Subject: Window cleaning robot for our web shop

Hello,

We sell household appliances online and want a window cleaning robot of our own: a mains-powered machine that clings to the pane, drives itself over it and wipes it. Our customers live in flats with tall windows whose outside they can't reach safely. We plan 100,000 a year at a retail price of 229 euros, which leaves a landed cost of 60 euros.

It must work on vertical glass from 3 mm thick, wet with window cleaner, in frames and with bare edges, which it has to notice by itself. It should climb at 80 mm/s or more while it carries a damp cloth and its hanging cord, 0.2 kg together. Keep it within 270 x 270 mm, 120 mm high and 2 kg. People put it up and start it with one hand, and pull it off against its full grip: allow 120 N there.

Our adapter gives 24 V and up to 3.75 A, for a working load of 75 W. Its lead ends in a socket for a 5.5 x 2.5 mm barrel plug with a locking nut. If the mains fails, the robot must stay on the glass for 15 minutes. If it comes off all the same, our tether must catch it after a fall of 1 m, which we reckon at 800 N. The tether's snap hook needs a 7 mm eye.

Every unit travels by courier. It has to survive a 0.8 m drop in its carton and must not switch itself on in there. Any lithium cells need UN 38.3. We refurbish returned units, so the inside must open with one ordinary screwdriver and close again without new parts. The cloth must come off for the wash without tools.

Please send us a concept with your reasons.

Kind regards

## Design

**Staying on the glass**

1. **Forces.** Robot and payload weigh (1.6 + 0.2) kg x 9.81 = 17.7 N. I press cloth and squeegees on with 23 N. At an assumed wet friction of 0.6 they drag with 14 N, so climbing takes about 31 N.

2. **One suction room between two tracks.** Two turning suction discs would be simpler. Side by side in 270 mm, each is at most 135 mm across: together 286 cm², or 80 N at 2.8 kPa. All of that would rest on wet cloth, which would have to grip and slide at once. Instead a cloth frame surrounds one room, and rubber belts inside it do the gripping. To the middle of its seal the room has about 340 cm²: x 2.8 kPa = 95 N.

3. **A floating cloth.** On a fixed plate, a thick or fresh cloth would lift the belts. The pad plate therefore floats 1 mm up and 0.5 mm down on four springs, with a lip seal to the chassis. Springs, seal and edge probes take 12 N and the belts keep 83 N. Climbing then needs a friction of 31 / 83 = 0.37. Hook and loop holds the pad, so it comes off by hand.

4. **A fan, not a pump.** I allow 2 l/s of leakage past the cloth, far beyond a small diaphragm pump. An 82 mm impeller at 17,000 rpm has blade tips at 72 m/s, which should give 3 kPa shut off. A bought 50 W brushless motor drives it directly. The air leaves through 30 slots in the side panels.

**Climbing and stopping**

5. **Belts.** Each belt is 18 mm wide on wheels 75 mm apart, so it lays a long strip on the glass where a wheel gives only a line. Different belt speeds steer the robot.

6. **Worm drive.** Each drive wheel needs 15.5 N x 18.1 mm = 0.28 N m; I allow 0.37 with friction. A brushed 370-size motor gives 12 mN m x 104 x 0.4 = 0.50 N m. Brushless motors would do the same for more money, and the cost target speaks against them. At 5,700 rpm the belt runs at 5,700 / 104 / 60 x 114 mm = 104 mm/s. An all-spur train would be more efficient, but would roll back whenever its motors are without current. The worm's lead angle is 4.8 degrees, against a friction angle of 4.9 on its 20 degree flanks at a friction of 0.08: a thin margin, though the cloth's drag also helps to hold. Above a bare lower edge that isn't enough, since a robot that rolls back there falls off: the controller watches the stopped motors' encoders and holds them with current, on the battery too. Even with no friction in the worm, that takes only 17.7 N x 18.1 mm / 104 / 2 = 1.5 mN m from each motor.

7. **Shafts.** At the 1 N m current limit the output gear pushes with 110 N, 8.7 mm from the middle of the inner bush. That bends the 4 mm steel axle with 110 x 8.7 / 6.28 = 152 MPa, and 80 MPa of torsion come on top. Together they count as 206 MPa, about where annealed 304 steel yields, so the axle must be of cold-drawn wire; its fatigue, also at the knurled 3.5 mm tail, has yet to be worked out. A 2 x 6 x 3 ball bearing takes the worm's thrust.

**Edges and frames**

8. **Probes.** Infrared sensors look straight through clear glass, so I use four sprung feet at the corners. Past an edge a foot drops 3 mm, the thinnest pane's thickness, and its flag enters a light beam after 1.7 mm. The suction room begins 40 mm further in along the direction of travel, which leaves distance to stop. A 32 degree ramp brings the foot back over the edge.

9. **Bumpers.** The bumpers at both ends move 3 mm and press switches. Corner rollers stand 2.7 mm proud of the bumpers' faces and run along the frame.

**When power or grip is lost**

10. **Battery.** A bought 14.8 V, 700 mAh protected pack runs only the fan, the electronics and the hold on the track motors. These draw 0.4 A at 12 mN m, so the hold takes at most 2 x 0.4 A x 1.5 / 12 = 0.1 A: 0.7 Ah x 0.8 / 1.9 A = 18 minutes. At the reduced 2.2 kPa the belts still carry about 63 N.

11. **Cord as safety line.** A separate rope would tangle with the cord. The cord gets a 4 kN aramid core, a 7 mm eye at its plug and a crimped stop inside. A 1.5 kN core would hold only 1.5 / 0.8 = 1.9 times the jerk, before loop and crimp weaken it. I assume that each of these ends keeps half of the core's strength: 4 kN then hold 4 x 0.5 / 0.8 = 2.5 times the jerk. At 2.3 GPa such a core has 1.7 mm² of fibre and is about 1.8 mm thick. With two 1.8 mm leads it fills 3.9 mm, so the cord stays at 6 mm, and its stop still passes the 10 mm hole in the handle's face. Inside its chamfer the stop's ring has 35 mm², so 800 N gives 23 MPa if chassis and clamp share it evenly.

**Hands, parcels and returns**

12. **Handle.** An arch leaves 29 mm for fingers, with the start button under the thumb. 120 N is 30 N on each of four foot screws, then 20 N on average on each of six shell screws, and 27 N on the two furthest from the cord.

13. **Main switch.** The rocker sits in the underside, inside the cloth frame and 2.9 mm clear of the glass, where carton padding is unlikely to work it. It cuts all drives.

14. **Cables.** Harnesses run past the fan in forked clips. The leads of supply, main switch and fan have a plug series each, so a refurbisher can't swap them. Leads to the shell have loops that let it be held 80 mm up. A silicone tube joins the pressure sensor to the suction room.

**Making it, at 100,000 a year**

- *ABS, moulded:* chassis, shell, bumpers, side panels, pad plate. Most walls are 2 to 2.6 mm, with draft and thin ribs. One bumper tool and one panel tool serve both ends and both sides; the panel's slots need a slide.
- *PBT-GF30, moulded:* track housings, fan cup, carrier. It bears oil, grease and cleaner. The track housings are mirrored and need two sets of tools.
- *Handle:* PC-ABS moulding; face of 0.8 mm aluminium, blanked and pressed; clear PC button, painted through a mask; chromed ABS rim.
- *Drive:* moulded acetal wheels and gears, with a glass-filled nylon second gear; hobbed worm wheel; turned brass worm; headed steel axle; sintered bronze idler axle.
- *Impeller and shroud:* glass-filled nylon, moulded and welded. The cord clamp is of the same nylon.
- *Corners:* acetal holder and foot; nylon roller and probe. One set of tools serves all four.
- *Soft parts:* moulded EPDM belts, tyres and pad seal; extruded silicone squeegees; die-cut foam, sponge and cloth.
- *Bought:* motors, battery, switches, speaker, bearings, cord, plugs, screws. Springs are coiled from stainless wire; boards are etched, reflowed and wave-soldered.

**Assembly and service**

1. Build the track units with slack belts; set each belt with the idler's eccentric and clamp it.
2. Build fan, corners with bumpers, and handle with shell.
3. Snap the rocker switch into the chassis and hang the pad plate under it; fit gaskets, track units, fan, board and battery.
4. Fit bump switches, springs, bumpers and side panels.
5. Lay in the cord's stop, screw on its clamp and plug in the shell's leads.
6. Close the shell, drive the shell and floor screws from below and press on the pad.

For service, pull off the pad and undo six cross-head screws. The shell then lifts by 80 mm, and comes free once its leads and the cord are unplugged and the cord is out of its clamp.

**Check against the brief**

- Plan: met, 245 x 245 mm over the rollers. Height: met, 106 mm on the glass and 109 with the probes dropped.
- Mass: 1.6 kg by estimate; to be weighed.
- Speed: 104 mm/s by calculation; to be tested, since it rests on a gear efficiency of 0.4 and so on the grease.
- Wet grip: to be tested, friction 0.37 needed.
- Cleaner drawn in by the fan: open, since its air passes bare boards. They need a coating, and then a spray test.
- Frames, and edges of 3 mm glass: to be tested. The bumpers feel a frame only at the two ends. The probe and its foot need a press fit held within 0.07 mm on each part.
- 75 W: met in work, 2.4 A x 24 V = 58 W. Two stalled tracks draw 79 W for a moment, and the fan at its limit up to 89 W, or 3.7 A against the adapter's 3.75 A. Both at once would exceed it, so while the fan is at its limit the controller starts and turns no track, and stops both if one stalls. A margin of 0.05 A is too thin to count on: the current limits' tolerances have to be worked out, and the fan's limit lowered to suit.
- Adapter plug and 7 mm eye: met, the plug is 5.5 x 2.5 mm with a locking nut.
- 15 minutes without mains: 18 calculated; to be tested with the track motors held by current, since the worms' own locking margin is too thin.
- 120 N on the handle: to be tested.
- Fall: missed. The ABS wall under the stop is the weak spot. A slotted steel plate must spread the stop's pull to the walls beside it. The pull also tips the whole anchor, with 800 N x 20 mm = 16 N m at the deck. Plate, walls, clamp screws, the anchor's root, and the handle's and shell's screws, which the cord loads where it bends, have to be worked out before the drop test, and the core's loop and crimp pulled to 2 kN. Cord and tether must stretch about 2 x 17.7 J / 800 N = 44 mm, most of it in the tether, since the aramid core gives little.
- Carton drop and switch in the carton: to be tested. Four screws hold the fan, and the shell presses it down through sponge.
- UN 38.3: to be certified with the bought pack.
- One-hand start: met at the handle's button, once the rocker underneath has been switched on.
- Opening with one screwdriver, closing without new parts, cloth off without tools: met. A new battery needs new tape, a new button fresh glue under the handle's face, and a new belt a 10 mm spanner.
- 60 euros: not costed; a priced parts list is needed before release. Shared bumper, panel and corner tools, brushed track motors and moulded gears serve it.

The model that follows doesn't yet have the steel plate and the stronger anchor. They hold up its release, because they guard against a robot falling on someone.

design.py (build123d, millimetres) builds the pieces and their assembly, and ends with product, the parts list, where each made piece names the folder of its shop programs. Part 1 of 3:

FILE: design.py
"""Window cleaning robot: two tracks and a suction fan under a square shell with an arched handle.

The pane is the floor. x runs across the handle, y along it, and the cord leaves toward -y.
"""

from functools import cache
from math import acos, atan2, copysign, cos, degrees, hypot, pi, radians, sin, sqrt, tan

from build123d import *


# ---- Mouldings in general
WALL = 2.0
RIB = 1.2
DRAFT = 0.7  # degrees, on hidden faces
LEAD_IN = 0.4  # chamfer at the mouth of a bore that something is pressed or slid into
BOSS_D, PILOT_D, CLEAR_D, HEAD_ROOM = 5.8, 2.3, 3.3, 6.4  # for 2.9 tapping screws
SMALL_BOSS_D, SMALL_PILOT_D, SMALL_CLEAR_D = 4.4, 1.75, 2.4  # for 2.2 tapping screws

# ---- Grey body: bumpers and side panels
CORNER = 89  # centre of all rounded corners, in x and y
SKIRT = [(7, 119.8), (16, 119.6), (25, 119.3), (34, 118.6), (43, 117.0), (52, 113.6)]  # height, half width
SKIRT_Z, LEDGE_TOP = SKIRT[0][0], SKIRT[-1][0]
SKIRT_WALL = 2.4
LEDGE_Z = LEDGE_TOP - SKIRT_WALL
PANEL_END, BUMPER_END = 60.5, 64.5
PANEL_SETBACK, END_BEVEL = 0.8, 1.2  # the side panels lie behind the bumpers' faces; both are bevelled at the split lines
BUMPER_TRAVEL = 3
LEDGE_Y, LEDGE_X, LEDGE_CORNER = 95, 102, 168  # inner edges of the ledges; x + y across the corner
VENTS, VENT_PITCH, VENT_W, VENT_Z, VENT_H = 15, 6, 2.6, 23, 17  # exhaust slots

# ---- Corners; u runs outward along the diagonal from the roller's axis, v across it
CORNERS = (45, 135, 225, 315)
ROLLER_AT, ROLLER_D = 114, 17
ROLLER_Z, ROLLER_H = 7.4, 7
EAR_Z = 14.8
EAR = [(4.9, 5.6, 26), (0.3, 8, 31.5), (-4.4, 11.6, 37.5), (-9.2, 16, 42), (-14, 20.5, 43.5)]  # u, half width, top
EAR_WALL, EAR_WINDOW = 1.7, 16
HOLDER_Z, PLATFORM_Z, RISER_U, PLATFORM_U, PLATFORM_W = 5.2, 15.5, -9.6, -31, 25
HOLDER_SCREWS = [(-19.5, -8.5), (-19.5, 8.5)]
HOLDER_PEGS, PEG_D, PEG_HOLE = [(-27.5, -9), (-27.5, 9)], 1.9, 2  # they locate the corner board
JOURNAL_D, PROBE_D, PROBE_H, PROBE_DROP, PROBE_LIFT = 9, 6, 23.5, 3, 1
PROBE_GUIDE_TOP, PROBE_PLAY, FLAG_T, FLAG_CLEAR = 22, 0.35, 1.6, 1.7  # on the glass, the flag stands FLAG_CLEAR over the beam
SOLE_D, SOLE_H, SOLE_RAMP, SOLE_TIP_R = 13, 4, 32, 3  # the probe's foot: its ramp is 0.5 higher than the drop, so it rides back over the edge of the glass
SOLE_PEG_D, SOLE_PEG_L, SOLE_GRIP, SOLE_BAND = 3.4, 4.5, 0.09, 0.07  # the foot's press fit; peg and bore are each held within the band, on the tight side
RISER_T, BEAM_H = 2.6, 3.85  # the interrupter's beam, above its board
SPRING_FLOOR, SPRING_SEAT = 10, PROBE_H + PROBE_LIFT  # ends of the probe's spring
SENSOR_U, CORNER_PLUG_U, CORNER_BOARD_U = -16.5, -27.3, -13
THIN_BOARD = 1.2
CORNER_BOARD_Z = PLATFORM_Z + WALL

# ---- White shell
SHELL_HALF, SHELL_Z, VALLEY_Z, SHELL_WALL, SHELL_EDGE = 113, 52.4, 62, 2.6, 2.6
# Control rows of a shoulder from its middle to its end: y, inner foot, outer foot, rise
SHOULDER = [(0, 51, 109, 11), (35, 51, 109, 11), (70, 51, 109, 10), (87, 51, 110, 9), (98, 51, 111, 8), (109, 51, 108, 7), (109, 51, 97, 4), (109, 56, 88, 0)]
SHOULDER_SECTION = [(0, 0), (0.12, 0.45), (0.17, 1.45), (0.55, 1.05), (0.9, 1), (1, 0)]  # control points, as shares of width and rise
SHOULDER_SETBACK = 0.012  # its ends draw back by this share of their y for each millimetre of rise
SOUND_AT, SOUND_CIRCLE, SOUND_D = (40.7, 81.5), 10, 1.8
SPEAKER_D, SPEAKER_H, SHELL_BOSS_D = 20, 4, 5.4

# ---- Handle
HANDLE_TOP, CROWN_R, CROWN_ANGLE, KNEE_R, SLOPE = 106, 300, 10.2, 36, 44
HANDLE_W, BELLY_W, HANDLE_DEPTH, BELLY_R, HANDLE_WALL = 32, 28.4, 15, 6, 2.4
FACE_W, FACE_END, FACE_T = 30, 100, 0.8
FOOT_IN, FOOT_END, FOOT_W, FOOT_NECK, FOOT_GAP = 77, 103, 39, 34, 0.5
FOOT_Z = VALLEY_Z - 1.5
FOOT_SCREWS = [(x, y) for y in (-85, 85) for x in (-9.3, 9.3)]
CORD_HOLE = (0, -85.5, 11, 10)  # x, y, width, length
BUTTON_Y, BUTTON, BUTTON_R, RIM, BUTTON_TRAVEL = 41.6, 18.4, 5, 21, 0.3
BUTTON_PLAY = 0.3  # under the rim, so that no tolerance holds the switch pressed
BUTTON_GATE_X = BUTTON / 2 + 0.3  # a flat on the flange keeps the gate's vestige off the rim
BUTTON_BOARD_Z = -7  # the board's top, below the face
BUTTON_SCREWS, BUTTON_PLUG_Y = [(-6.5, -15), (6.5, -15)], -23
CORD_D, CORD_Y, GROMMET_D, GROMMET_NECK = 6, -89, 14, 10

# ---- Chassis
FLOOR_Z, DECK_Z = 5, 11  # undersides of the suction floor and of the deck round it
FLOOR_TOP, DECK_TOP = FLOOR_Z + WALL, DECK_Z + WALL
TUB_X, TUB_Y, TUB_R = 103, 73, 12
DECK_X, DECK_Y, DECK_CORNER = 116, 113, 192  # x + y across the corner
FENCE_X, FENCE_Y, FENCE_CORNER, FENCE_T, FENCE_TOP = 107, 101, 171, 2.9, LEDGE_Z - 0.2
POST_TOP, FENCE_PILOT_Z = 48, 40
SHELL_POSTS = [(x, y) for y in (-87, 87) for x in (-68, 68)] + [(-59, -57), (59, -57)]
PANEL_POSTS = [(x, y) for x in (-FENCE_X, FENCE_X) for y in (-54, 54)]
GUIDE_X, SPIGOT_D, SPIGOT_TOP = 45, 5, LEDGE_TOP + 0.3
GUIDE_POSTS = [(x, y) for y in (-FENCE_Y, FENCE_Y) for x in (-GUIDE_X, GUIDE_X)]
PLATE_SCREWS = [(x, y) for y in (-92, 92) for x in (-56, 56)]
WELL_D, WELL_Z, WELL_TOP = 9, 17, 18.6  # wells under the deck, for the pad plate's bosses and springs
BUMPER_SPRING_X, BUMPER_SPRING_Z, BUMPER_SPRING_D = 30, 23, 5
BUMPER_SPRING_Y, BUMPER_FACE_Y = 103.2, 116.6  # the spring's seat on the chassis; the pads inside the bumper
CRADLE_END, SPRING_PEG_D, SPRING_PEG_L = 111.8, 3.9, 4.5
LOW_STOP_X, LOW_STOP_Y = 15, 109.3  # a tee on the bumper meets two lugs on the deck, so that the springs can't tip it
BUMP_SWITCH_X, BUMP_SWITCH_Y, BUMP_SWITCH_Z, BUMP_SWITCH_H, BUMP_HOLES = 59, 107, 19.5, 6, 6.5
PLUNGER_STROKE, PLUNGER_GAP = 3.5, 0.5
BUMP_SWITCHES = [(x, y) for y in (BUMP_SWITCH_Y, -BUMP_SWITCH_Y) for x in (copysign(BUMP_SWITCH_X, y), -copysign(BUMP_SWITCH_X, y))]
BUMP_SCREWS = [(x + side * BUMP_HOLES / 2, y) for x, y in BUMP_SWITCHES for side in (-1, 1)]
ROCKER_Y, ROCKER_Z = 61, 8
BARB_AT, BARB_TOP = (-44, -44), 14
BATTERY, BATTERY_Y = (50, 20, 30), 84.5
CLAMP_X, CLAMP_Y, CLAMP_Z, CLAMP_SPAN, CLAMP_T = 32, -84, 33, 14, 3
CLAMP_BITE = 0.8  # the clamp's tooth bends the cord down between two saddles
STOP_X, STOP_D, STOP_L = 37, 9.4, 9  # the sleeve on the cord's aramid core: it bears on the anchor's wall, and passes the hole in the handle's face
CLAMP_SCREWS = [(CLAMP_X, CLAMP_Y + side * CLAMP_SPAN / 2) for side in (1, -1)]
TRUNK_X, TRUNK_CLIPS_Y, TRUNK_Z, CLIP_SLOT = 56, (57, -43), (49.2, 52.8), 4  # two harnesses lie one over the other, past each side of the fan
REAR_CLIP_X, REAR_CLIP_Y, REAR_CLIP_Z = 61, -79, 40
SPEAKER_LEAD_X = 50  # its notches in the shell's ribs
BOARD_Z, BOARD_T = 20.5, 1.6
BOARD_OUTLINE = [(-50, -96, 2), (26, -96, 2), (26, -72, 2), (50, -72, 2), (50, -49, 2), (-50, -49, 2)]
BOARD_SCREWS = [(-45, -92), (21, -92), (46, -53), (-46, -53)]
BOARD_TOP = BOARD_Z + BOARD_T
# Plugs on the main board: ways, x, y. Those on 24 V each have a series of their own, so that no other lead fits: supply Micro-Fit 3.0, main switch JST VH, fan JST XA. The others are JST XH
PLUGS = {"supply": (2, 24, -68), "main switch": (2, 12.2, -53), "speaker": (2, 22, -53.5), "battery": (3, -18, -53.5), "fan": (4, 0, -53),
         "corner 1": (4, 33, -53.5), "corner 2": (4, -33, -53.5), "corner 3": (4, -33, -91.5), "corner 4": (4, 8, -91.5),
         "handle": (5, -17, -91.5), "left motor": (6, -39, -68), "right motor": (6, 39, -68)}
POWER_PLUG_H, SWITCH_PLUG_H, PLUG_H, SMALL_PLUG_H = 17.6, 16.5, 9.8, 8
POWER_PLUGS = {"supply": (3, POWER_PLUG_H), "main switch": (3.96, SWITCH_PLUG_H), "fan": (2.5, PLUG_H)}  # pitch, height
SWITCH_PIN_Y, SWITCH_PIN_HOLE = -0.55, 1.7  # the JST VH's pins, from its middle
PRESSURE_AT, PRESSURE_H = (-43, -79.5), 9.5

# ---- Pad. Its plate floats, so the pad's thickness takes no load off the tracks.
# 2.8 kPa on the 339 cm2 inside the plate's seal give 95 N, of which the tracks carry 83. Springs (8 N with the seal) and the suction under the pad (15 N) press pad and squeegees.
# Climbing with the payload asks 31 N of the tracks: a friction of 0.37.
CLOTH_T, FOAM_T = 2.6, 3  # the pane presses the cloth's pile in by 0.6; it is drawn into the foam instead
HOOK_T = 2.2  # low-profile hook and loop, mated, with its adhesive
PAD_X, PAD_Y, PLATE_CORNER = 115, 108, 206
PAD_RISE, PAD_DROP = 1, 0.5  # the plate's float: for a thick, fresh pad, and for a worn one
PLATE_TOP, PLATE_LAND, PLATE_RIM = FLOOR_Z + 2.4, FLOOR_Z + HOOK_T + 1.4, DECK_Z - PAD_RISE
PAD_SEAL_X, PAD_SEAL_Y, PAD_SEAL_R, PAD_SEAL_BASE, PAD_SEAL_TIP = 103.6, 74.8, 13, 3, 0.7  # its inner edge, the width that is glued, and the height of the lip's end
PAD_SEAL_REACH, PAD_SEAL_H = 7.4, DECK_Z + PAD_DROP + 0.1 - PLATE_LAND  # the lip is drawn free: the deck bends it down, and it stays on the deck through all of the float
SQUEEGEE_Y, SQUEEGEE_L, SQUEEGEE_W, SQUEEGEE_H = 110.5, 176, 2.4, 8.4
SQUEEGEE_GRIP, SQUEEGEE_PRESS = 0.15, 0.6  # oversize in its groove, a side; and in height: its lip bends on the pane, but is drawn straight
LONG_HOOKS, SHORT_HOOKS = (88, 20), (56, 8)
LONG_HOOKS_AT, SHORT_HOOKS_AT = [(0, -88), (0, 88)], [(-109.5, 0), (109.5, 0)]
CORNER_HOOKS, CORNER_HOOKS_AT = 20, [(x, y) for y in (-88, 88) for x in (-86, 86)]

# ---- Track unit. Its own frame: x along the track, y up from the axles, z outward from the hood's seam
TRACK_X, AXLE_Z, TRACK_W = 86, 21, 18
BELT_PITCH, GROOVES, WHEEL_R, GROOVE_DEPTH, FLANGE_R, TREAD = 3, 38, 17.6, 1.3, 19.4, 0.8  # the wheels' radius at the middle of their drafted width
WHEELBASE = 25 * BELT_PITCH
TENSION_CORD_T, TENSION_CORD_W = 0.4, TRACK_W - 1
HOOD_L, HOOD_TOP, HOOD_BOTTOM, HOOD_W, HOOD_R, HOOD_WALL = 123.6, 26.5, -13.1, 25, 24.3, 1.8
TRACK_SLOT = 114
HOOD_SCREWS = [(-10, 6), (10, 6)]
LUG_X, LUG_Y, LUG_T = 67.5, -7, 2.5
TRACK_POSTS = [(x, y) for x in (-TRACK_X, TRACK_X) for y in (-LUG_X, LUG_X)]
AXLE_D, AXLE_TAIL_D, AXLE_COLLAR_D, AXLE_COLLAR_T, PIN_D = 4, 3.5, 5.4, 1.2, 3
BUSH_D, BUSH_L, BUSH_GRIP = 7, 4, 0.03  # a light press: each bush is shut in between its seat's floor and the wheel
BUSH_Z = HOOD_W / 2 - HOOD_WALL
# Spur stages: the second gear, whose pinion bears the most, is of glass-filled nylon.
# Worm, teeth and pins are packed with 2 g of PAO grease with PTFE, NLGI 2: the friction of 0.08 gives the train its efficiency of 0.4.
MODULE, PRESSURE_ANGLE, BACKLASH, SHIFT = 1, 25, 0.14, 0.12
WORM_MODULE, WORM_ANGLE = 0.7, 20
WORM_TEETH, PINION_TEETH, GEAR_TEETH = 26, 10, 20  # 26 x 2 x 2 = 104 : 1
WORM_D, WORM_L, WORM_HUB_D, WORM_HUB_L, WORM_LEAD = 8.4, 12, 3.4, 2.1, pi * WORM_MODULE
WORM_BEARING_D, WORM_BEARING_W = 6, 3  # 692ZZ, on the end of the motor's shaft: it takes the worm's thrust both ways
SPUR_CENTRES = MODULE * (PINION_TEETH + GEAR_TEETH) / 2
WORM_CENTRES = (WORM_MODULE * WORM_TEETH + WORM_D) / 2
DRIVE_AT, IDLER_AT = (WHEELBASE / 2, 0), (-WHEELBASE / 2, 0)
# The idler runs on an eccentric. Turned back, it leaves the belt 1.6 slack; it is set until 3 N bend a run by 2 (28 N, half the peak pull), and clamped.
ECCENTRIC, IDLER_AXLE_D, IDLER_SEAT_D, IDLER_HEX, IDLER_BORE, IDLER_HEAD_Z, NUT_Z = 0.8, 10, 13, 10, 3.1, 15.2, -9.2
PIVOT_AT = (IDLER_AT[0], -ECCENTRIC)
SECOND_AT = (DRIVE_AT[0] + SPUR_CENTRES * cos(radians(120)), SPUR_CENTRES * sin(radians(120)))
FIRST_AT = (SECOND_AT[0] - sqrt(SPUR_CENTRES**2 - (WORM_CENTRES - SECOND_AT[1]) ** 2), WORM_CENTRES)
OUTPUT_Z, OUTPUT_W, SECOND_Z, SECOND_W, FIRST_Z, FIRST_W = -20.9, 7, -25.3, 4.2, -30.6, 5  # inboard face and width of each wheel
WORM_X, WORM_Z, GEARBOX_Z = 21.6, FIRST_Z + FIRST_W / 2, -35.4  # x: where the worm's hub meets its bearing
PIN_L, PIN_Z = 20, {FIRST_AT: -34, SECOND_AT: -31.7}  # inboard end of each gear pin
FLOAT = 0.2  # end float of wheels and gears
GEARBOX = [(1.3, -12.9, 1.5), (60, -12.9, 12.9), (37.5, 26.1, 13), (1.3, 26.1, 12)]
GEARBOX_SCREWS = [(14, -9), (46.5, 13.5), (2.5, 22)]
# Midway between the lugs, a screw from below hangs the suction floor on the gearbox, so that the suction can't draw it off the hood's gasket
FLOOR_SCREW_X, FLOOR_SCREW_Z, FLOOR_PILOT_L = 5.7, -17, 7.2
FLOOR_SCREW_SEAT = GEARBOX[0][1] + (-HOOD_W / 2 - FLOOR_SCREW_Z) * tan(radians(0.55))  # y of the gearbox's drafted underside there
FLOOR_SCREWS = [(side * (TRACK_X + FLOOR_SCREW_Z), FLOOR_SCREW_X) for side in (1, -1)]
MOTOR_D, MOTOR_L, MOTOR_FACE, FLANGE_T, MOTOR_HOLES, MOTOR_TURN = 24.4, 30.8, -1.5, 2.5, 17, 30  # RS-370 face: two M3 at 17, pilot 6.4

# ---- Fan. At 17,000 rpm the blades' tips run at 72 m/s: 3 kPa shut off, and 2.8 kPa with the 2 l/s that pass the pad.
FAN_R, FAN_JOINT_Z, FAN_TOP, FAN_LUG_R = 45, 27, 44, 50.5
SEAL_T, SEAL_SQUEEZE = 3.5, 1.1  # closed-cell sponge: about 40 N
SEAL_INNER_R, SEAL_OUTER_R = FAN_R - 4.6, FAN_R + 1.6
CUP_Z = FLOOR_TOP + SEAL_T - SEAL_SQUEEZE
FAN_POSTS = [(FAN_LUG_R * cos(radians(a)), FAN_LUG_R * sin(radians(a))) for a in (45, 135, 225, 315)]
IMPELLER_R, EYE_R, SHROUD_Z, DISC_T, BLADES, BLADE_H = 41, 16, 14, 1.6, 11, 7.5
DISC_Z = SHROUD_Z + DISC_T + BLADE_H
FAN_MOTOR_Z, FAN_MOTOR_CIRCLE, TOWER_D, FAN_SHAFT_D = 34.5, 38, 10, 3
FAN_COLLAR_Z, FAN_LEAD_Z = FAN_JOINT_Z - 0.8, 40.4  # the shoulder that the impeller is pressed against; the lead's way out, under the upper seal
FAN_MOTOR_SCREWS = [(FAN_MOTOR_CIRCLE / 2 * cos(radians(a)), FAN_MOTOR_CIRCLE / 2 * sin(radians(a))) for a in (90, 210, 330)]

LOW = (Align.CENTER, Align.CENTER, Align.MIN)


# ======== Features that mouldings share
def lean(height, draft=DRAFT):
    """How far a drafted face moves in over a height."""
    return abs(height) * tan(radians(draft))


def rectangle(x0, y0, x1, y1, radius=0):
    return [(x0, y0, radius), (x1, y0, radius), (x1, y1, radius), (x0, y1, radius)]


def centred(x, y, width, length, radius=0):
    return rectangle(x - width / 2, y - length / 2, x + width / 2, y + length / 2, radius)


def octagon(x, y, corner, radius):
    """A rectangle of half sizes x and y whose corners are cut off at x + y = corner."""
    half = [(x, y1, radius) for y1 in (x - corner, corner - x)] + [(x1, y, radius) for x1 in (corner - y, y - corner)]
    return half + [(-x1, -y1, r) for x1, y1, r in half]


def outline(corners, z=0, inset=0):
    """A sketch at height z through corners (x, y, radius), anticlockwise, moved inward by inset."""
    bends = []
    for before, (x, y, radius), after in zip(corners[-1:] + corners[:-1], corners, corners[1:] + corners[:1]):
        arrive, leave = (Vector(x, y) - Vector(*before[:2])).normalized(), (Vector(*after[:2]) - Vector(x, y)).normalized()
        half_turn = atan2(arrive.cross(leave).Z, arrive.dot(leave)) / 2
        inward = Vector(-arrive.Y - leave.Y, arrive.X + leave.X).normalized()
        tip = Vector(x, y) + inward * (inset / cos(half_turn))
        radius = copysign(max(radius - copysign(1, half_turn) * inset, 0.3), half_turn) if radius else 0
        leg = radius * tan(half_turn)
        bends.append((tip - arrive * leg, tip + inward * (radius / cos(half_turn) - radius), tip + leave * leg))
    with BuildSketch(Plane.XY.offset(z)) as sketch:
        with BuildLine():
            for bend, following in zip(bends, bends[1:] + bends[:1]):
                if bend[0] != bend[2]:
                    ThreePointArc(*bend)
                Line(bend[2], following[0])
        make_face()
    return sketch.sketch


def slab(corners, z0, z1, inset=0, mode=Mode.ADD):
    """An outline extruded from z0 to z1, without draft."""
    return extrude(outline(corners, z0, inset), amount=z1 - z0, dir=(0, 0, 1), mode=mode)


def drafted(corners, z0, z1, inset=0, draft=DRAFT, mode=Mode.ADD):
    """An outline extruded from z0 to z1; it narrows toward z1, or widens if the draft is negative."""
    if draft < 0:
        return drafted(corners, z1, z0, inset + lean(z1 - z0, draft), -draft, mode)
    seen = corners if z1 > z0 else [(x, -y, radius) for x, y, radius in corners[::-1]]
    solid = extrude(outline(seen, 0, inset), amount=abs(z1 - z0), dir=(0, 0, 1), taper=draft, mode=Mode.PRIVATE)
    solid = Pos(0, 0, z0) * Rot(0 if z1 > z0 else 180, 0, 0) * solid
    return solid if mode == Mode.PRIVATE else add(solid, mode=mode)


def posts(places, root, tip, d, draft=DRAFT, mode=Mode.ADD):
    """Bosses or cored holes from the height root to the height tip, where they measure d."""
    radii = (d / 2 + lean(tip - root, draft), d / 2)
    with Locations(*[(x, y, min(root, tip)) for x, y in places]):
        return Cone(*(radii if tip > root else radii[::-1]), abs(tip - root), align=LOW, mode=mode)


def pins(places, z0, z1, d, mode=Mode.ADD):
    with Locations(*[(x, y, min(z0, z1)) for x, y in places]):
        return Cylinder(d / 2, abs(z1 - z0), align=LOW, mode=mode)


def holes(places, z0, z1, d):
    return pins(places, z0, z1, d, Mode.SUBTRACT)


def pilots(places, mouth, floor):
    """Cored holes for 2.9 tapping screws; they measure PILOT_D where the screw grips."""
    return posts(places, mouth, floor, PILOT_D + 2 * lean(4, 0.6) - 2 * lean(floor - mouth, 0.6), 0.6, Mode.SUBTRACT)


def ribs(lines, root, tip, thickness=RIB, mode=Mode.ADD):
    """Drafted ribs along lines (x0, y0, x1, y1), of that thickness at their tip."""
    made = []
    for x0, y0, x1, y1 in lines:
        place = Location(((x0 + x1) / 2, (y0 + y1) / 2), degrees(atan2(y1 - y0, x1 - x0)))
        made.append(place * drafted(centred(0, 0, hypot(x1 - x0, y1 - y0), thickness), tip, root, draft=-DRAFT, mode=Mode.PRIVATE))
    return add(made, mode=mode)


def turned(profile, mode=Mode.ADD):
    """A profile of (radius, z) revolved about z."""
    with BuildSketch(Plane.XZ) as section:
        with BuildLine():
            Polyline(*profile, close=True)
        make_face()
    return revolve(section.sketch, Axis.Z, mode=mode)


def lead_in(places, mouth, way, d):
    """Chamfers at the mouths of bores that run from there toward +z or -z."""
    return posts(places, mouth, mouth + way * LEAD_IN, d, 40, Mode.SUBTRACT)


def four_ways(lines):
    """Lines (x0, y0, x1, y1) with their mirror images about both axes, each once."""
    ends = {tuple(sorted([(sx * x0, sy * y0), (sx * x1, sy * y1)])) for x0, y0, x1, y1 in lines for sx in (1, -1) for sy in (1, -1)}
    return [(*a, *b) for a, b in sorted(ends)]


# ======== Bumpers and side panels
def corner_place(angle):
    """The frame of the corner on that diagonal: x is u."""
    return Rot(0, 0, angle) * Pos(ROLLER_AT * sqrt(2), 0, 0)


def end_plane():
    """The drafted ends of a bumper."""
    return Plane((0, BUMPER_END, (SKIRT_Z + LEDGE_TOP) / 2), x_dir=(1, 0, 0), z_dir=(0, 1, -lean(1)))


def split_bevels(x, y, way):
    """Wedges that bevel the upright edges at (x, y) and (-x, y) of a piece that runs on from there toward +y or -y."""
    reach = END_BEVEL + 1
    wedge = [(x + 1, y - way, 0), (x + 1, y + way * reach, 0), (x - reach, y - way, 0)][::way]
    cutter = drafted(wedge, SKIRT_Z, LEDGE_TOP, draft=-DRAFT, mode=Mode.PRIVATE)
    return [cutter, mirror(cutter, Plane.YZ, mode=Mode.PRIVATE)]


@cache
def grey_body(inset):
    """The body's outer form, or the form that lies inset inside it."""
    with BuildPart() as body:
        loft([outline(centred(0, 0, 2 * half, 2 * half, half - CORNER), z, inset) for z, half in SKIRT])
        if inset:
            split(bisect_by=Plane.XY.offset(LEDGE_TOP - inset), keep=Keep.BOTTOM)
    return body.part


@cache
def ear(inset):
    """The ear over a roller: arches that grow from its flat tip into the body."""
    with BuildPart() as body:
        for k, (u, half, top) in enumerate(EAR):
            w, h = (min(half, EAR_WINDOW + 1.2) if inset else half) - inset, (top - 1.3 * inset - EAR_Z) * 16 / 15
            with BuildSketch(Plane((u - 0.7 * inset * (k == 0), 0, EAR_Z), x_dir=(0, 1, 0), z_dir=(1, 0, lean(1, 1.5)))):
                with BuildLine():
                    Bezier((w, 0), (w - 0.04 * h, h), (0.8 * w, h), (-0.8 * w, h), (0.04 * h - w, h), (-w, 0))
                    Line((-w, 0), (w, 0))
                make_face()
        loft()
    return body.part


def ear_window():
    """The opening in the skirt under an ear."""
    return drafted(rectangle(-22, -EAR_WINDOW, 12, EAR_WINDOW), EAR_Z, SKIRT_Z - 1, draft=-3, mode=Mode.PRIVATE)


def make_bumper():
    corners = [corner_place(45), corner_place(135)]
    with BuildPart() as fittings:
        bosses = [tuple((place * Pos(*at)).position)[:2] for place in corners for at in HOLDER_SCREWS]
        seats = [tuple(place.position)[:2] for place in corners]
        posts(bosses, LEDGE_TOP, CORNER_BOARD_Z + THIN_BOARD, BOSS_D)
        pilots(bosses, CORNER_BOARD_Z + THIN_BOARD, CORNER_BOARD_Z + 10)
        add([place * drafted(rectangle(-2.8, -1.6, 5, 1.6, 0.5), SPRING_SEAT, EAR[2][2], draft=-DRAFT, mode=Mode.PRIVATE) for place in corners])  # spring seats
        posts(seats, SPRING_SEAT, SPRING_SEAT - 2.5, 1.9)
        for x in (-BUMPER_SPRING_X, BUMPER_SPRING_X):  # pad and cheeks for each return spring
            ribs([(x + side, BUMPER_FACE_Y - 1.2, x + side, 120) for side in (-3.6, 3.6)], LEDGE_Z, BUMPER_SPRING_Z - 6, 1)
            ribs([(x - 3.6, BUMPER_FACE_Y + 1.5, x + 3.6, BUMPER_FACE_Y + 1.5)], LEDGE_Z, BUMPER_SPRING_Z - 6, 3)
            ribs([(x, BUMPER_FACE_Y - 1.2, x, 120)], LEDGE_Z, BUMPER_SPRING_Z + BUMPER_SPRING_D / 2 + 0.3, 1)
        ribs([(x - 2.5, BUMPER_FACE_Y + 1.5, x + 2.5, BUMPER_FACE_Y + 1.5) for x in (-BUMP_SWITCH_X, BUMP_SWITCH_X)], LEDGE_Z, DECK_TOP + 0.6, 3)
        for x in (-LOW_STOP_X, LOW_STOP_X):  # tees of the low stops
            ribs([(x, LOW_STOP_Y - 0.7, x, 120)], LEDGE_Z, DECK_TOP + 0.6, 1)
            ribs([(x - 4.5, LOW_STOP_Y - 0.7, x + 4.5, LOW_STOP_Y - 0.7)], LEDGE_Z, DECK_TOP + 0.6, 1.3)
        add(bumper_form(SKIRT_WALL / 2), mode=Mode.INTERSECT)
    with BuildPart() as bumper:
        add(bumper_form(0))
        add(bumper_form(SKIRT_WALL), mode=Mode.SUBTRACT)
        add([place * ear_window() for place in corners], mode=Mode.SUBTRACT)
        slab(octagon(LEDGE_X + 6, LEDGE_Y, LEDGE_CORNER, 6), LEDGE_Z - 1, LEDGE_TOP + 1, mode=Mode.SUBTRACT)
        add(split_bevels(SKIRT[0][1], BUMPER_END, 1), mode=Mode.SUBTRACT)
        add(fittings.part)
        posts(bosses, LEDGE_TOP, CORNER_BOARD_Z + 10 + WALL, 2.8, mode=Mode.SUBTRACT)
        with BuildSketch(Plane.XY.offset(LEDGE_Z)):  # guide slots: their ends are the bumper's stops
            with Locations(*[(x, FENCE_Y + BUMPER_TRAVEL / 2) for x in (-GUIDE_X, GUIDE_X)]):
                SlotOverall(SPIGOT_D + BUMPER_TRAVEL + 0.1, SPIGOT_D + 0.4, rotation=90)
        extrude(amount=SKIRT_WALL, mode=Mode.SUBTRACT)
    return bumper.part


@cache
def bumper_form(inset):
    with BuildPart() as form:
        add(grey_body(inset))
        split(bisect_by=end_plane(), keep=Keep.TOP)
        add([corner_place(angle) * ear(inset * EAR_WALL / SKIRT_WALL) for angle in (45, 135)])
    return form.part


@cache
def panel_form(inset):
    with BuildPart() as form:
        add(Pos(-PANEL_SETBACK, 0) * grey_body(inset))
        drafted(rectangle(0, -PANEL_END, 130, PANEL_END), SKIRT_Z - 1, LEDGE_TOP + 1, -lean(LEDGE_TOP - SKIRT_Z) / 2, mode=Mode.INTERSECT)
    return form.part


def vents():
    with BuildSketch(Plane.YZ.offset(DECK_X - 1.5)) as slots:
        with Locations((0, VENT_Z)):
            with GridLocations(VENT_PITCH, 0, VENTS, 1):
                SlotOverall(VENT_H, VENT_W, rotation=90)
    return extrude(slots.sketch, amount=8, mode=Mode.PRIVATE)


def make_side_panel():
    with BuildPart() as stiffeners:
        ribs([(DECK_X - 2, y, 121, y) for y in (-47, 47)], LEDGE_TOP, DECK_TOP + 0.3)
        add(panel_form(SKIRT_WALL / 2), mode=Mode.INTERSECT)
    with BuildPart() as panel:
        add(panel_form(0))
        add(Pos(-PANEL_SETBACK, 0) * grey_body(SKIRT_WALL), mode=Mode.SUBTRACT)
        split(bisect_by=Plane.YZ.offset(LEDGE_X), keep=Keep.TOP)
        add([split_bevels(SKIRT[0][1] - PANEL_SETBACK, way * PANEL_END, -way)[0] for way in (1, -1)], mode=Mode.SUBTRACT)
        add(stiffeners.part)
        add(vents(), mode=Mode.SUBTRACT)
        holes([at for at in PANEL_POSTS if at[0] > 0], LEDGE_Z, LEDGE_TOP, CLEAR_D)
    return panel.part


# ======== Top shell
@cache
def shoulder():
    """The swelling over the right track; its rim lies a little under the valley's level."""
    rows = [(-y, *rest) for y, *rest in SHOULDER[:0:-1]] + SHOULDER
    crown = Face.make_bezier_surface([[(x0 + across * (x1 - x0), y * (1 - SHOULDER_SETBACK * up * rise), VALLEY_Z - 0.5 + up * rise)
                                       for across, up in SHOULDER_SECTION] for y, x0, x1, rise in rows])
    return Solid(Shell([crown, Face(crown.outer_wire())])).fix()


@cache
def shell_form(inset):
    with BuildPart() as form:
        drafted(centred(0, 0, 2 * SHELL_HALF, 2 * SHELL_HALF, SHELL_HALF - CORNER), SHELL_Z, VALLEY_Z - inset, inset, 3)
        fillet(form.faces().sort_by(Axis.Z)[-1].edges(), max(SHELL_EDGE - inset, 1))
        add([Location((0, 0, -inset), turn) * shoulder() for turn in (0, 180)])
    return form.part


def foot_outline(side, longer=0):
    """The plan of a handle foot: broad at its end, drawn in under the arch."""
    right = [(FOOT_NECK / 2 - longer / 6, FOOT_IN - longer, 0), (FOOT_W / 2, FOOT_END - 11, 50), (FOOT_W / 2, FOOT_END, 2.6)]
    return [(side * x, side * y, r) for x, y, r in right + [(-x, y, r) for x, y, r in right[::-1]]]


def make_top_shell():
    ceiling = VALLEY_Z - SHELL_WALL
    ring_z = FAN_TOP + SEAL_T - SEAL_SQUEEZE
    with BuildPart() as fittings:
        posts(SHELL_POSTS, HANDLE_TOP - 30, SHELL_Z, SHELL_BOSS_D + 2 * lean(SHELL_Z - POST_TOP, 0.55), 0.55)
        grid = [(0, 66, 112, 66), (FAN_R - 2, 0, 112, 0), (27, 33, 112, 33), (27, 33, 27, 112), (56, 0, 56, 112), (84, 0, 84, 112), (27, 99, 108, 99)]
        ribs(four_ways(grid), HANDLE_TOP - 30, ceiling - 3.5, 1.1)
        for y in (-66, -33, 0, 33, 66):  # they grip the speaker's lead
            drafted(centred(SPEAKER_LEAD_X, y, 2.1, 4), ceiling - 3.5, ceiling - 0.6, draft=2, mode=Mode.SUBTRACT)
        pilots(SHELL_POSTS, POST_TOP, HANDLE_TOP - 30)  # cored right up to the wall, so that the gloss doesn't sink
        add(shell_form(SHELL_WALL / 2), mode=Mode.INTERSECT)
    with BuildPart() as fan_ring:  # holds the fan down; the air leaves between its eight teeth
        turned([(FAN_R - 3.2, ceiling + 1), (FAN_R - 1.3, ceiling + 1), (FAN_R - 1.55, ring_z), (FAN_R - 2.95, ring_z)])
        add([Rot(0, 0, 45 * k) * drafted(rectangle(35, -9, 50, 9), ring_z, ceiling - 4, draft=3, mode=Mode.PRIVATE) for k in range(8)], mode=Mode.SUBTRACT)
    with BuildPart() as shell:
        add(shell_form(0))
        add(shell_form(SHELL_WALL), mode=Mode.SUBTRACT)
        add([fittings.part, fan_ring.part])
        posts(SHELL_POSTS, SHELL_Z, POST_TOP, SHELL_BOSS_D, 0.55)
        pilots(SHELL_POSTS, POST_TOP, SHELL_Z + 1)
        for side in (1, -1):
            slab(foot_outline(side), FOOT_Z - SHELL_WALL, ceiling + 1, -FOOT_GAP - WALL)
            slab(foot_outline(side), FOOT_Z, VALLEY_Z, -FOOT_GAP, Mode.SUBTRACT)
        holes(FOOT_SCREWS, FOOT_Z - SHELL_WALL, FOOT_Z, CLEAR_D)
        slab(centred(*CORD_HOLE, 3), FOOT_Z - SHELL_WALL, FOOT_Z, mode=Mode.SUBTRACT)
        pins([SOUND_AT], ceiling - 3, ceiling + 1, SPEAKER_D + 2.6)  # the speaker's seat
        holes([SOUND_AT], ceiling - 3, ceiling - 0.8, SPEAKER_D + 0.2)
        holes([SOUND_AT], ceiling - 3, ceiling, SPEAKER_D - 2.4)
        with Locations((*SOUND_AT, VALLEY_Z)):
            Hole(SOUND_D / 2, SHELL_WALL)
            with PolarLocations(SOUND_CIRCLE / 2, 6, 30):
                Hole(SOUND_D / 2, SHELL_WALL)
    return shell.part


# ======== Handle
def arch_points(depth, run):
    """Where crown, knee and a straight of length run end, as (y, z), at a depth under the handle's face."""
    out = lambda angle: Vector(sin(radians(angle)), cos(radians(angle)))
    along = lambda angle: Vector(cos(radians(angle)), -sin(radians(angle)))
    crown = Vector(0, HANDLE_TOP - CROWN_R) + out(CROWN_ANGLE) * (CROWN_R - depth)
    knee = crown + (out(SLOPE) - out(CROWN_ANGLE)) * (KNEE_R - depth)
    return [(p.X, p.Y) for p in (crown, knee, knee + along(SLOPE) * run)]


def run_to(y):
    """The length of the handle's straight down to y."""
    return (abs(y) - arch_points(0, 0)[1][0]) / cos(radians(SLOPE))


def arch_line(depth, run):
    """Draws the arch in the open BuildLine, and gives its right end."""
    crown, knee, end = arch_points(depth, run)
    ThreePointArc((-crown[0], crown[1]), (0, HANDLE_TOP - depth), crown)
    for side in (1, -1):
        a, b, c = [(side * y, z) for y, z in (crown, knee, end)]
        RadiusArc(a, b, side * (KNEE_R - depth))
        Line(b, c)
    return end


def arch_band(depth0, depth1, run, width):
    """A strip that follows the arch between two depths."""
    with BuildPart() as band:
        with BuildSketch(Plane.YZ):
            with BuildLine():
                (y0, z0), (y1, z1) = arch_line(depth0, run), arch_line(depth1, run)
                Line((y0, z0), (y1, z1))
                Line((-y0, z0), (-y1, z1))
            make_face()
        extrude(amount=width / 2, both=True)
    return band.part


def arch_bar(inset):
    """The grip, with a rounded belly; it stands 2 above the face's line."""
    run, flare = 30, (HANDLE_W - BELLY_W) / 2 / HANDLE_DEPTH
    with BuildPart() as bar:
        with BuildLine(Plane.YZ) as path:
            y, z = arch_line(0, run)
        section = [(-BELLY_W / 2, -HANDLE_DEPTH, BELLY_R), (BELLY_W / 2, -HANDLE_DEPTH, BELLY_R),
                   (HANDLE_W / 2 + flare * (2 + inset), 2 + inset, 0), (-HANDLE_W / 2 - flare * (2 + inset), 2 + inset, 0)]
        start = Plane((0, -y, z), x_dir=(1, 0, 0), z_dir=(0, -cos(radians(SLOPE)), -sin(radians(SLOPE))))
        sweep(start * outline(section, 0, inset), path.wire())
        split(bisect_by=Plane.XY.offset(FOOT_Z + min(inset, WALL) + 0.1), keep=Keep.TOP)
    return bar.part


def foot_face(side):
    """The leaning inner end of a foot."""
    return Plane((0, side * FOOT_IN, VALLEY_Z), x_dir=(1, 0, 0), z_dir=(0, side, lean(1, 2)))


BUTTON_ANGLE = degrees(atan2(BUTTON_Y, sqrt(CROWN_R**2 - BUTTON_Y**2)))
BUTTON_PLACE = Pos(0, BUTTON_Y, HANDLE_TOP - CROWN_R * (1 - cos(radians(BUTTON_ANGLE)))) * Rot(-BUTTON_ANGLE, 0, 0)
FACE_WINDOW = centred(0, BUTTON_Y - 0.05, RIM + 0.4, RIM + 0.4, BUTTON_R + (RIM - BUTTON) / 2)
GROMMET_PLACE = Pos(0, CORD_Y, arch_points(0, run_to(CORD_Y))[2][1]) * Rot(SLOPE, 0, 0)


def make_handle():
    foot_top = arch_points(0, run_to(FOOT_IN - 2))[2][1] + 1
    with BuildPart() as foot:
        slab(foot_outline(1, 3), FOOT_Z, VALLEY_Z + 0.3)
        drafted(foot_outline(1, 3), VALLEY_Z + 0.3, VALLEY_Z + 2.3, draft=48)
        drafted(rectangle(-HANDLE_W / 2 - 0.6, FOOT_IN - 2, HANDLE_W / 2 + 0.6, FOOT_END - 1), FOOT_Z + 1, foot_top)
        split(bisect_by=foot_face(1), keep=Keep.TOP)
    with BuildPart() as shelves:  # the button board and the face lie on these
        ribs([(x, BUTTON_Y - 9, x, BUTTON_Y + 9) for x in (-6, 6)], HANDLE_TOP - 22, HANDLE_TOP - 5)
        split(bisect_by=Plane(BUTTON_PLACE).offset(BUTTON_BOARD_Z - THIN_BOARD), keep=Keep.BOTTOM)
        ribs([(side * 5, y, side * 17, y) for y in (-48, -24, 0) for side in (1, -1)], HANDLE_TOP - 22, HANDLE_TOP + 1, 1)
        ribs([(x, y0, x, y1) for x in (-5, 5) for y0, y1 in ((-66, 11), (55, 72))], HANDLE_TOP - 32, HANDLE_TOP + 1, 1.25)  # beds of the face; the leads run between them
        add(arch_bar(HANDLE_WALL / 2), mode=Mode.INTERSECT)
    with BuildPart() as fairlead:  # a jerk on the cord bears on this wall, and not on the face
        x, y, width, length = CORD_HOLE
        drafted(centred(x, y - 3, width + 4.4, length - 1.6, 3), FOOT_Z + WALL, foot_top)
        drafted(centred(x, y + 2, width, length + 4, 3), FOOT_Z + WALL, foot_top, draft=-DRAFT, mode=Mode.SUBTRACT)
        add(arch_band(-30, FACE_T + 1.7, run_to(FOOT_END + 3), 2 * FOOT_W), mode=Mode.SUBTRACT)
    with BuildPart() as handle:
        add([arch_bar(0), foot.part, Rot(0, 0, 180) * foot.part])
        add(arch_bar(HANDLE_WALL), mode=Mode.SUBTRACT)
        for side in (1, -1):
            drafted(centred(0, side * (FOOT_IN + 11), HANDLE_W - 4.4, 18, 2), FOOT_Z + WALL, foot_top, draft=-DRAFT, mode=Mode.SUBTRACT)
        add([shelves.part, fairlead.part])
        posts(FOOT_SCREWS, FOOT_Z + WALL, FOOT_Z + 11, BOSS_D)
        pilots(FOOT_SCREWS, FOOT_Z, FOOT_Z + 9.2)
        slab(centred(*CORD_HOLE, 3), FOOT_Z, FOOT_Z + WALL + 2, mode=Mode.SUBTRACT)
        add(arch_band(-30, 0, run_to(FOOT_END + 3), 2 * FOOT_W), mode=Mode.SUBTRACT)
        add(arch_band(-1, FACE_T, run_to(FACE_END) + 0.15, FACE_W + 0.3), mode=Mode.SUBTRACT)  # the face's rebate
    return handle.part


def make_handle_face():
    with BuildPart() as face:
        add(arch_band(0, FACE_T, run_to(FACE_END), FACE_W))
        slab(FACE_WINDOW, HANDLE_TOP - 10, HANDLE_TOP, mode=Mode.SUBTRACT)
        with BuildSketch(Plane(GROMMET_PLACE)):
            Circle(GROMMET_NECK / 2)
        extrude(amount=3, both=True, mode=Mode.SUBTRACT)
    return face.part


def make_button_rim():
    """Bright ring round the button; under the face it guides the button and carries its board."""
    plan, under = centred(0, 0, BUTTON, BUTTON, BUTTON_R), -FACE_T - 0.25
    with BuildPart() as rim:
        slab(plan, under, 0.3, (BUTTON - RIM) / 2)
        chamfer(rim.faces().sort_by(Axis.Z)[-1].edges(), 0.4)
        drafted(plan, under, BUTTON_BOARD_Z, -2.4, 1)
        slab(rectangle(-10, -18, 10, -10.6, 2), under - 1.6, under - 0.4)
        posts(BUTTON_SCREWS, under - 1, BUTTON_BOARD_Z, SMALL_BOSS_D, 1)
        posts(BUTTON_SCREWS, BUTTON_BOARD_Z, under - 0.4, SMALL_PILOT_D - 0.08, mode=Mode.SUBTRACT)
        drafted(plan, under - 1.2, BUTTON_BOARD_Z, -1.05, -1, Mode.SUBTRACT)
        slab(plan, under - 1.2, 1, -0.2, Mode.SUBTRACT)
    return rim.part


def make_button():
    """Clear cap. Its rounded edge and its symbol stay free of paint: there the status light shines out, and the remote control shines in."""
    plan, flange = centred(0, 0, BUTTON, BUTTON, BUTTON_R), -FACE_T - 1.45 - BUTTON_PLAY
    with BuildPart() as button:
        slab(plan, flange, 0.3)
        fillet(button.faces().sort_by(Axis.Z)[-1].edges(), 0.5)
        slab(plan, flange - 1, flange, -0.85)
        slab(rectangle(BUTTON_GATE_X, -BUTTON, BUTTON, BUTTON), flange - 1, flange, mode=Mode.SUBTRACT)
        slab(plan, flange - 1, -1, 0.9, Mode.SUBTRACT)
        posts([(0, 0)], -1, BUTTON_BOARD_Z + 2.5, 2.2)
    return button.part


def make_grommet():
    with BuildPart() as grommet:
        turned([(CORD_D / 2, -FACE_T - 1.4), (GROMMET_NECK / 2 + 0.4, -FACE_T - 1.4), (GROMMET_NECK / 2 + 1.2, -FACE_T), (GROMMET_NECK / 2, -FACE_T), (GROMMET_NECK / 2, 0),
                (GROMMET_D / 2, 0), (GROMMET_D / 2, 0.8), (GROMMET_D / 2 - 0.4, 1.2), (CORD_D / 2 + 1.1, 1.2), (CORD_D / 2 + 0.8, -0.4), (CORD_D / 2, -FACE_T)])
    return grommet.part


# ======== Corners
def make_roller():
    with BuildPart() as roller:
        bore, seat = JOURNAL_D / 2 + 0.15, ROLLER_D / 2 - 2
        turned([(bore + 0.3, 0), (seat - 0.4, 0), (seat - 0.05, 0.5), (seat + 0.05, ROLLER_H - 1.4), (seat + 1.1, ROLLER_H - 1.4), (seat + 1.1, ROLLER_H - 0.3),
                (seat + 0.8, ROLLER_H), (bore + 0.1, ROLLER_H), (bore, 0.4)])
    return roller.part


def make_roller_tyre():
    with BuildPart() as tyre:
        with BuildSketch(Plane.XZ):
            with Locations((ROLLER_D / 2 - 2.15, 0.3)):
                Rectangle(2.15, ROLLER_H - 1.7, align=Align.MIN)
            fillet(vertices().group_by(Axis.X)[-1], 0.6)
        revolve(axis=Axis.Z)
    return tyre.part


def holder_underside(top):
    """The room under a holder's platform."""
    return drafted(rectangle(-60, -40, RISER_U - RISER_T, 40), HOLDER_Z - 1, top, mode=Mode.PRIVATE)


def make_roller_holder():
    """Hollow pin for roller and probe, on an arm that steps up to the bumper's bosses; over the roller, two cheeks guide the probe on."""
    top, journal = PLATFORM_Z + WALL, JOURNAL_D / 2
    with BuildPart() as holder:
        drafted(rectangle(RISER_U - 5, -7, RISER_U, 7), HOLDER_Z + WALL, top)
        slab([(RISER_U - 5, -7, 0), (6.9, -7, 6.8), (6.9, 7, 6.8), (RISER_U - 5, 7, 0)], HOLDER_Z, HOLDER_Z + WALL)
        slab(rectangle(PLATFORM_U, -PLATFORM_W / 2, RISER_U - RISER_T - 0.4, PLATFORM_W / 2, 2), PLATFORM_Z, top)
        add(holder_underside(PLATFORM_Z), mode=Mode.SUBTRACT)
        turned([(0, HOLDER_Z + 1), (journal, HOLDER_Z + 1), (journal - 0.18, PROBE_GUIDE_TOP - 0.3), (journal - 0.45, PROBE_GUIDE_TOP), (0, PROBE_GUIDE_TOP)])
        for room in (rectangle(1.6, -6, 6, 6), rectangle(-6, -FLAG_T / 2 - 0.3, 0, FLAG_T / 2 + 0.3)):  # for the ear's tip, and for the probe's arm
            drafted(room, EAR_Z - 0.3, PROBE_GUIDE_TOP, draft=-DRAFT, mode=Mode.SUBTRACT)
        posts([(0, 0)], PROBE_GUIDE_TOP, HOLDER_Z, PROBE_D + PROBE_PLAY, 0.55, Mode.SUBTRACT)
        ribs([(RISER_U - 2.1, v, RISER_U - 0.4, v) for v in (-1.63, 1.63)], top, top + 6.5, 1.3)  # fork that keeps the probe from turning
        pins(HOLDER_PEGS, top, top + THIN_BOARD + 0.3, PEG_D)
        posts(HOLDER_PEGS, top + THIN_BOARD + 0.3, top + THIN_BOARD + 0.8, PEG_D - 2 * lean(0.5, 30), 30)
        holes(HOLDER_SCREWS, PLATFORM_Z, top, CLEAR_D)
        slab(centred(CORNER_PLUG_U + 0.5, 0, 3.6, 8, 1), PLATFORM_Z, top, mode=Mode.SUBTRACT)  # room for the board's pins
        slab(centred(SENSOR_U, 0, 4, 8, 1), PLATFORM_Z, top, mode=Mode.SUBTRACT)
    return holder.part


def make_edge_probe():
    """Past the edge of the glass it drops, and its flag, whose lower edge is a wedge, cuts the interrupter's beam."""
    arm, flag = PLATFORM_Z + WALL + PROBE_DROP, CORNER_BOARD_Z + THIN_BOARD + BEAM_H + FLAG_CLEAR
    with BuildPart() as probe:
        turned([(0, SOLE_H), (PROBE_D / 2 - 0.3, SOLE_H), (PROBE_D / 2, SOLE_H + 0.3), (PROBE_D / 2, PROBE_H - 1), (PROBE_D / 2 - 0.4, PROBE_H), (0, PROBE_H)])
        with BuildSketch(Plane.XZ):
            Polygon((-2, arm), (-2, PROBE_H - 0.2), (-7, PROBE_H - 0.2), (-10, flag + 3), (SENSOR_U - 2, flag + 3), (SENSOR_U - 2, flag),
                    (CORNER_BOARD_U + 0.6, flag), (CORNER_BOARD_U + 0.6, arm), align=None)
        extrude(amount=FLAG_T / 2, both=True)
        with BuildSketch(Plane.YZ.offset(SENSOR_U - 2)):
            for side in (1, -1):
                Polygon(*[(side * 0.3, flag), (side * FLAG_T / 2, flag), (side * FLAG_T / 2, flag + 1.2)][::side], align=None)
        extrude(amount=CORNER_BOARD_U + 0.6 - (SENSOR_U - 2), mode=Mode.SUBTRACT)
        posts([(0, 0)], PROBE_H, SPRING_FLOOR, 3.1, 0.55, Mode.SUBTRACT)
        holes([(0, 0)], SOLE_H, SOLE_H + SOLE_PEG_L + 0.3, SOLE_PEG_D - SOLE_GRIP)
    return probe.part


def make_probe_foot():
    """Rides on the glass. It is pressed into the probe from below, once that is in its holder."""
    ramp, rim, peg = radians(SOLE_RAMP), SOLE_D / 2, SOLE_PEG_D / 2
    tip = (SOLE_TIP_R * sin(ramp), SOLE_TIP_R * (1 - cos(ramp)))
    with BuildPart() as foot:
        with BuildSketch(Plane.XZ):
            with BuildLine():
                RadiusArc((0, 0), tip, -SOLE_TIP_R)
                Polyline(tip, (rim, tip[1] + (rim - tip[0]) * tan(ramp)), (rim, SOLE_H), (peg, SOLE_H), (peg, SOLE_H + SOLE_PEG_L - 0.6),
                         (peg - 0.3, SOLE_H + SOLE_PEG_L), (0, SOLE_H + SOLE_PEG_L), (0, 0))
            make_face()
        revolve(axis=Axis.Z)
        posts([(0, 0)], SOLE_H + SOLE_PEG_L, SOLE_H - 1.6, 1.4, mode=Mode.SUBTRACT)
    return foot.part


def coil(outer, wire, length):
    with BuildPart() as spring:
        with BuildSketch():
            Circle(outer / 2)
            Circle(outer / 2 - wire, mode=Mode.SUBTRACT)
        extrude(amount=length)
    return spring.part


PROBE_SPRING = {"outer": 2.9, "wire": 0.25, "length": SPRING_SEAT - SPRING_FLOOR}
BUMPER_SPRING = {"outer": BUMPER_SPRING_D, "wire": 0.45, "length": BUMPER_FACE_Y - BUMPER_SPRING_Y - 0.05}

PAD_SPRING = {"outer": 8, "wire": 0.5, "length": WELL_Z - PLATE_TOP}


def make_probe_spring():
    return coil(**PROBE_SPRING)


def make_bumper_spring():
    return coil(**BUMPER_SPRING)


def make_pad_spring():
    return coil(**PAD_SPRING)


# ======== Chassis
def cord_seat(x0, x1, d, z=CLAMP_Z, y=CLAMP_Y):
    """A round bed along the cord."""
    with Locations(((x0 + x1) / 2, y, z)):
        return Cylinder(d / 2, x1 - x0, rotation=(0, 90, 0), mode=Mode.SUBTRACT)


def wire_clip(root, bottom, top):
    """A forked post; harnesses that run along y are pushed down into its slot."""
    with BuildPart() as clip:
        ribs([(-4.2, 0, 4.2, 0)], root, top, 1.4)
        ribs([(0, -3, 0, 0)], root, bottom - 4, 1)
        drafted(centred(0, 0, CLIP_SLOT - 0.3, 6), bottom, top, draft=-1, mode=Mode.SUBTRACT)
        drafted(centred(0, 0, CLIP_SLOT - 0.2, 6), top - 1, top, draft=-35, mode=Mode.SUBTRACT)
    return clip.part


SPRING_PLACES = [Rot(0, 0, turn) * Pos(x, BUMPER_SPRING_Y, BUMPER_SPRING_Z) * Rot(-90, 0, 0) for turn in (0, 180) for x in (BUMPER_SPRING_X, -BUMPER_SPRING_X)]


def peg_windows(inset=0):
    """The openings in the deck under the pegs of the bumpers' springs."""
    return [drafted(centred(x, side * (BUMPER_SPRING_Y + 3), 5.6, 6), BUMPER_SPRING_Z, DECK_Z - 1, inset, -DRAFT, Mode.PRIVATE) for side in (1, -1) for x in (BUMPER_SPRING_X, -BUMPER_SPRING_X)]
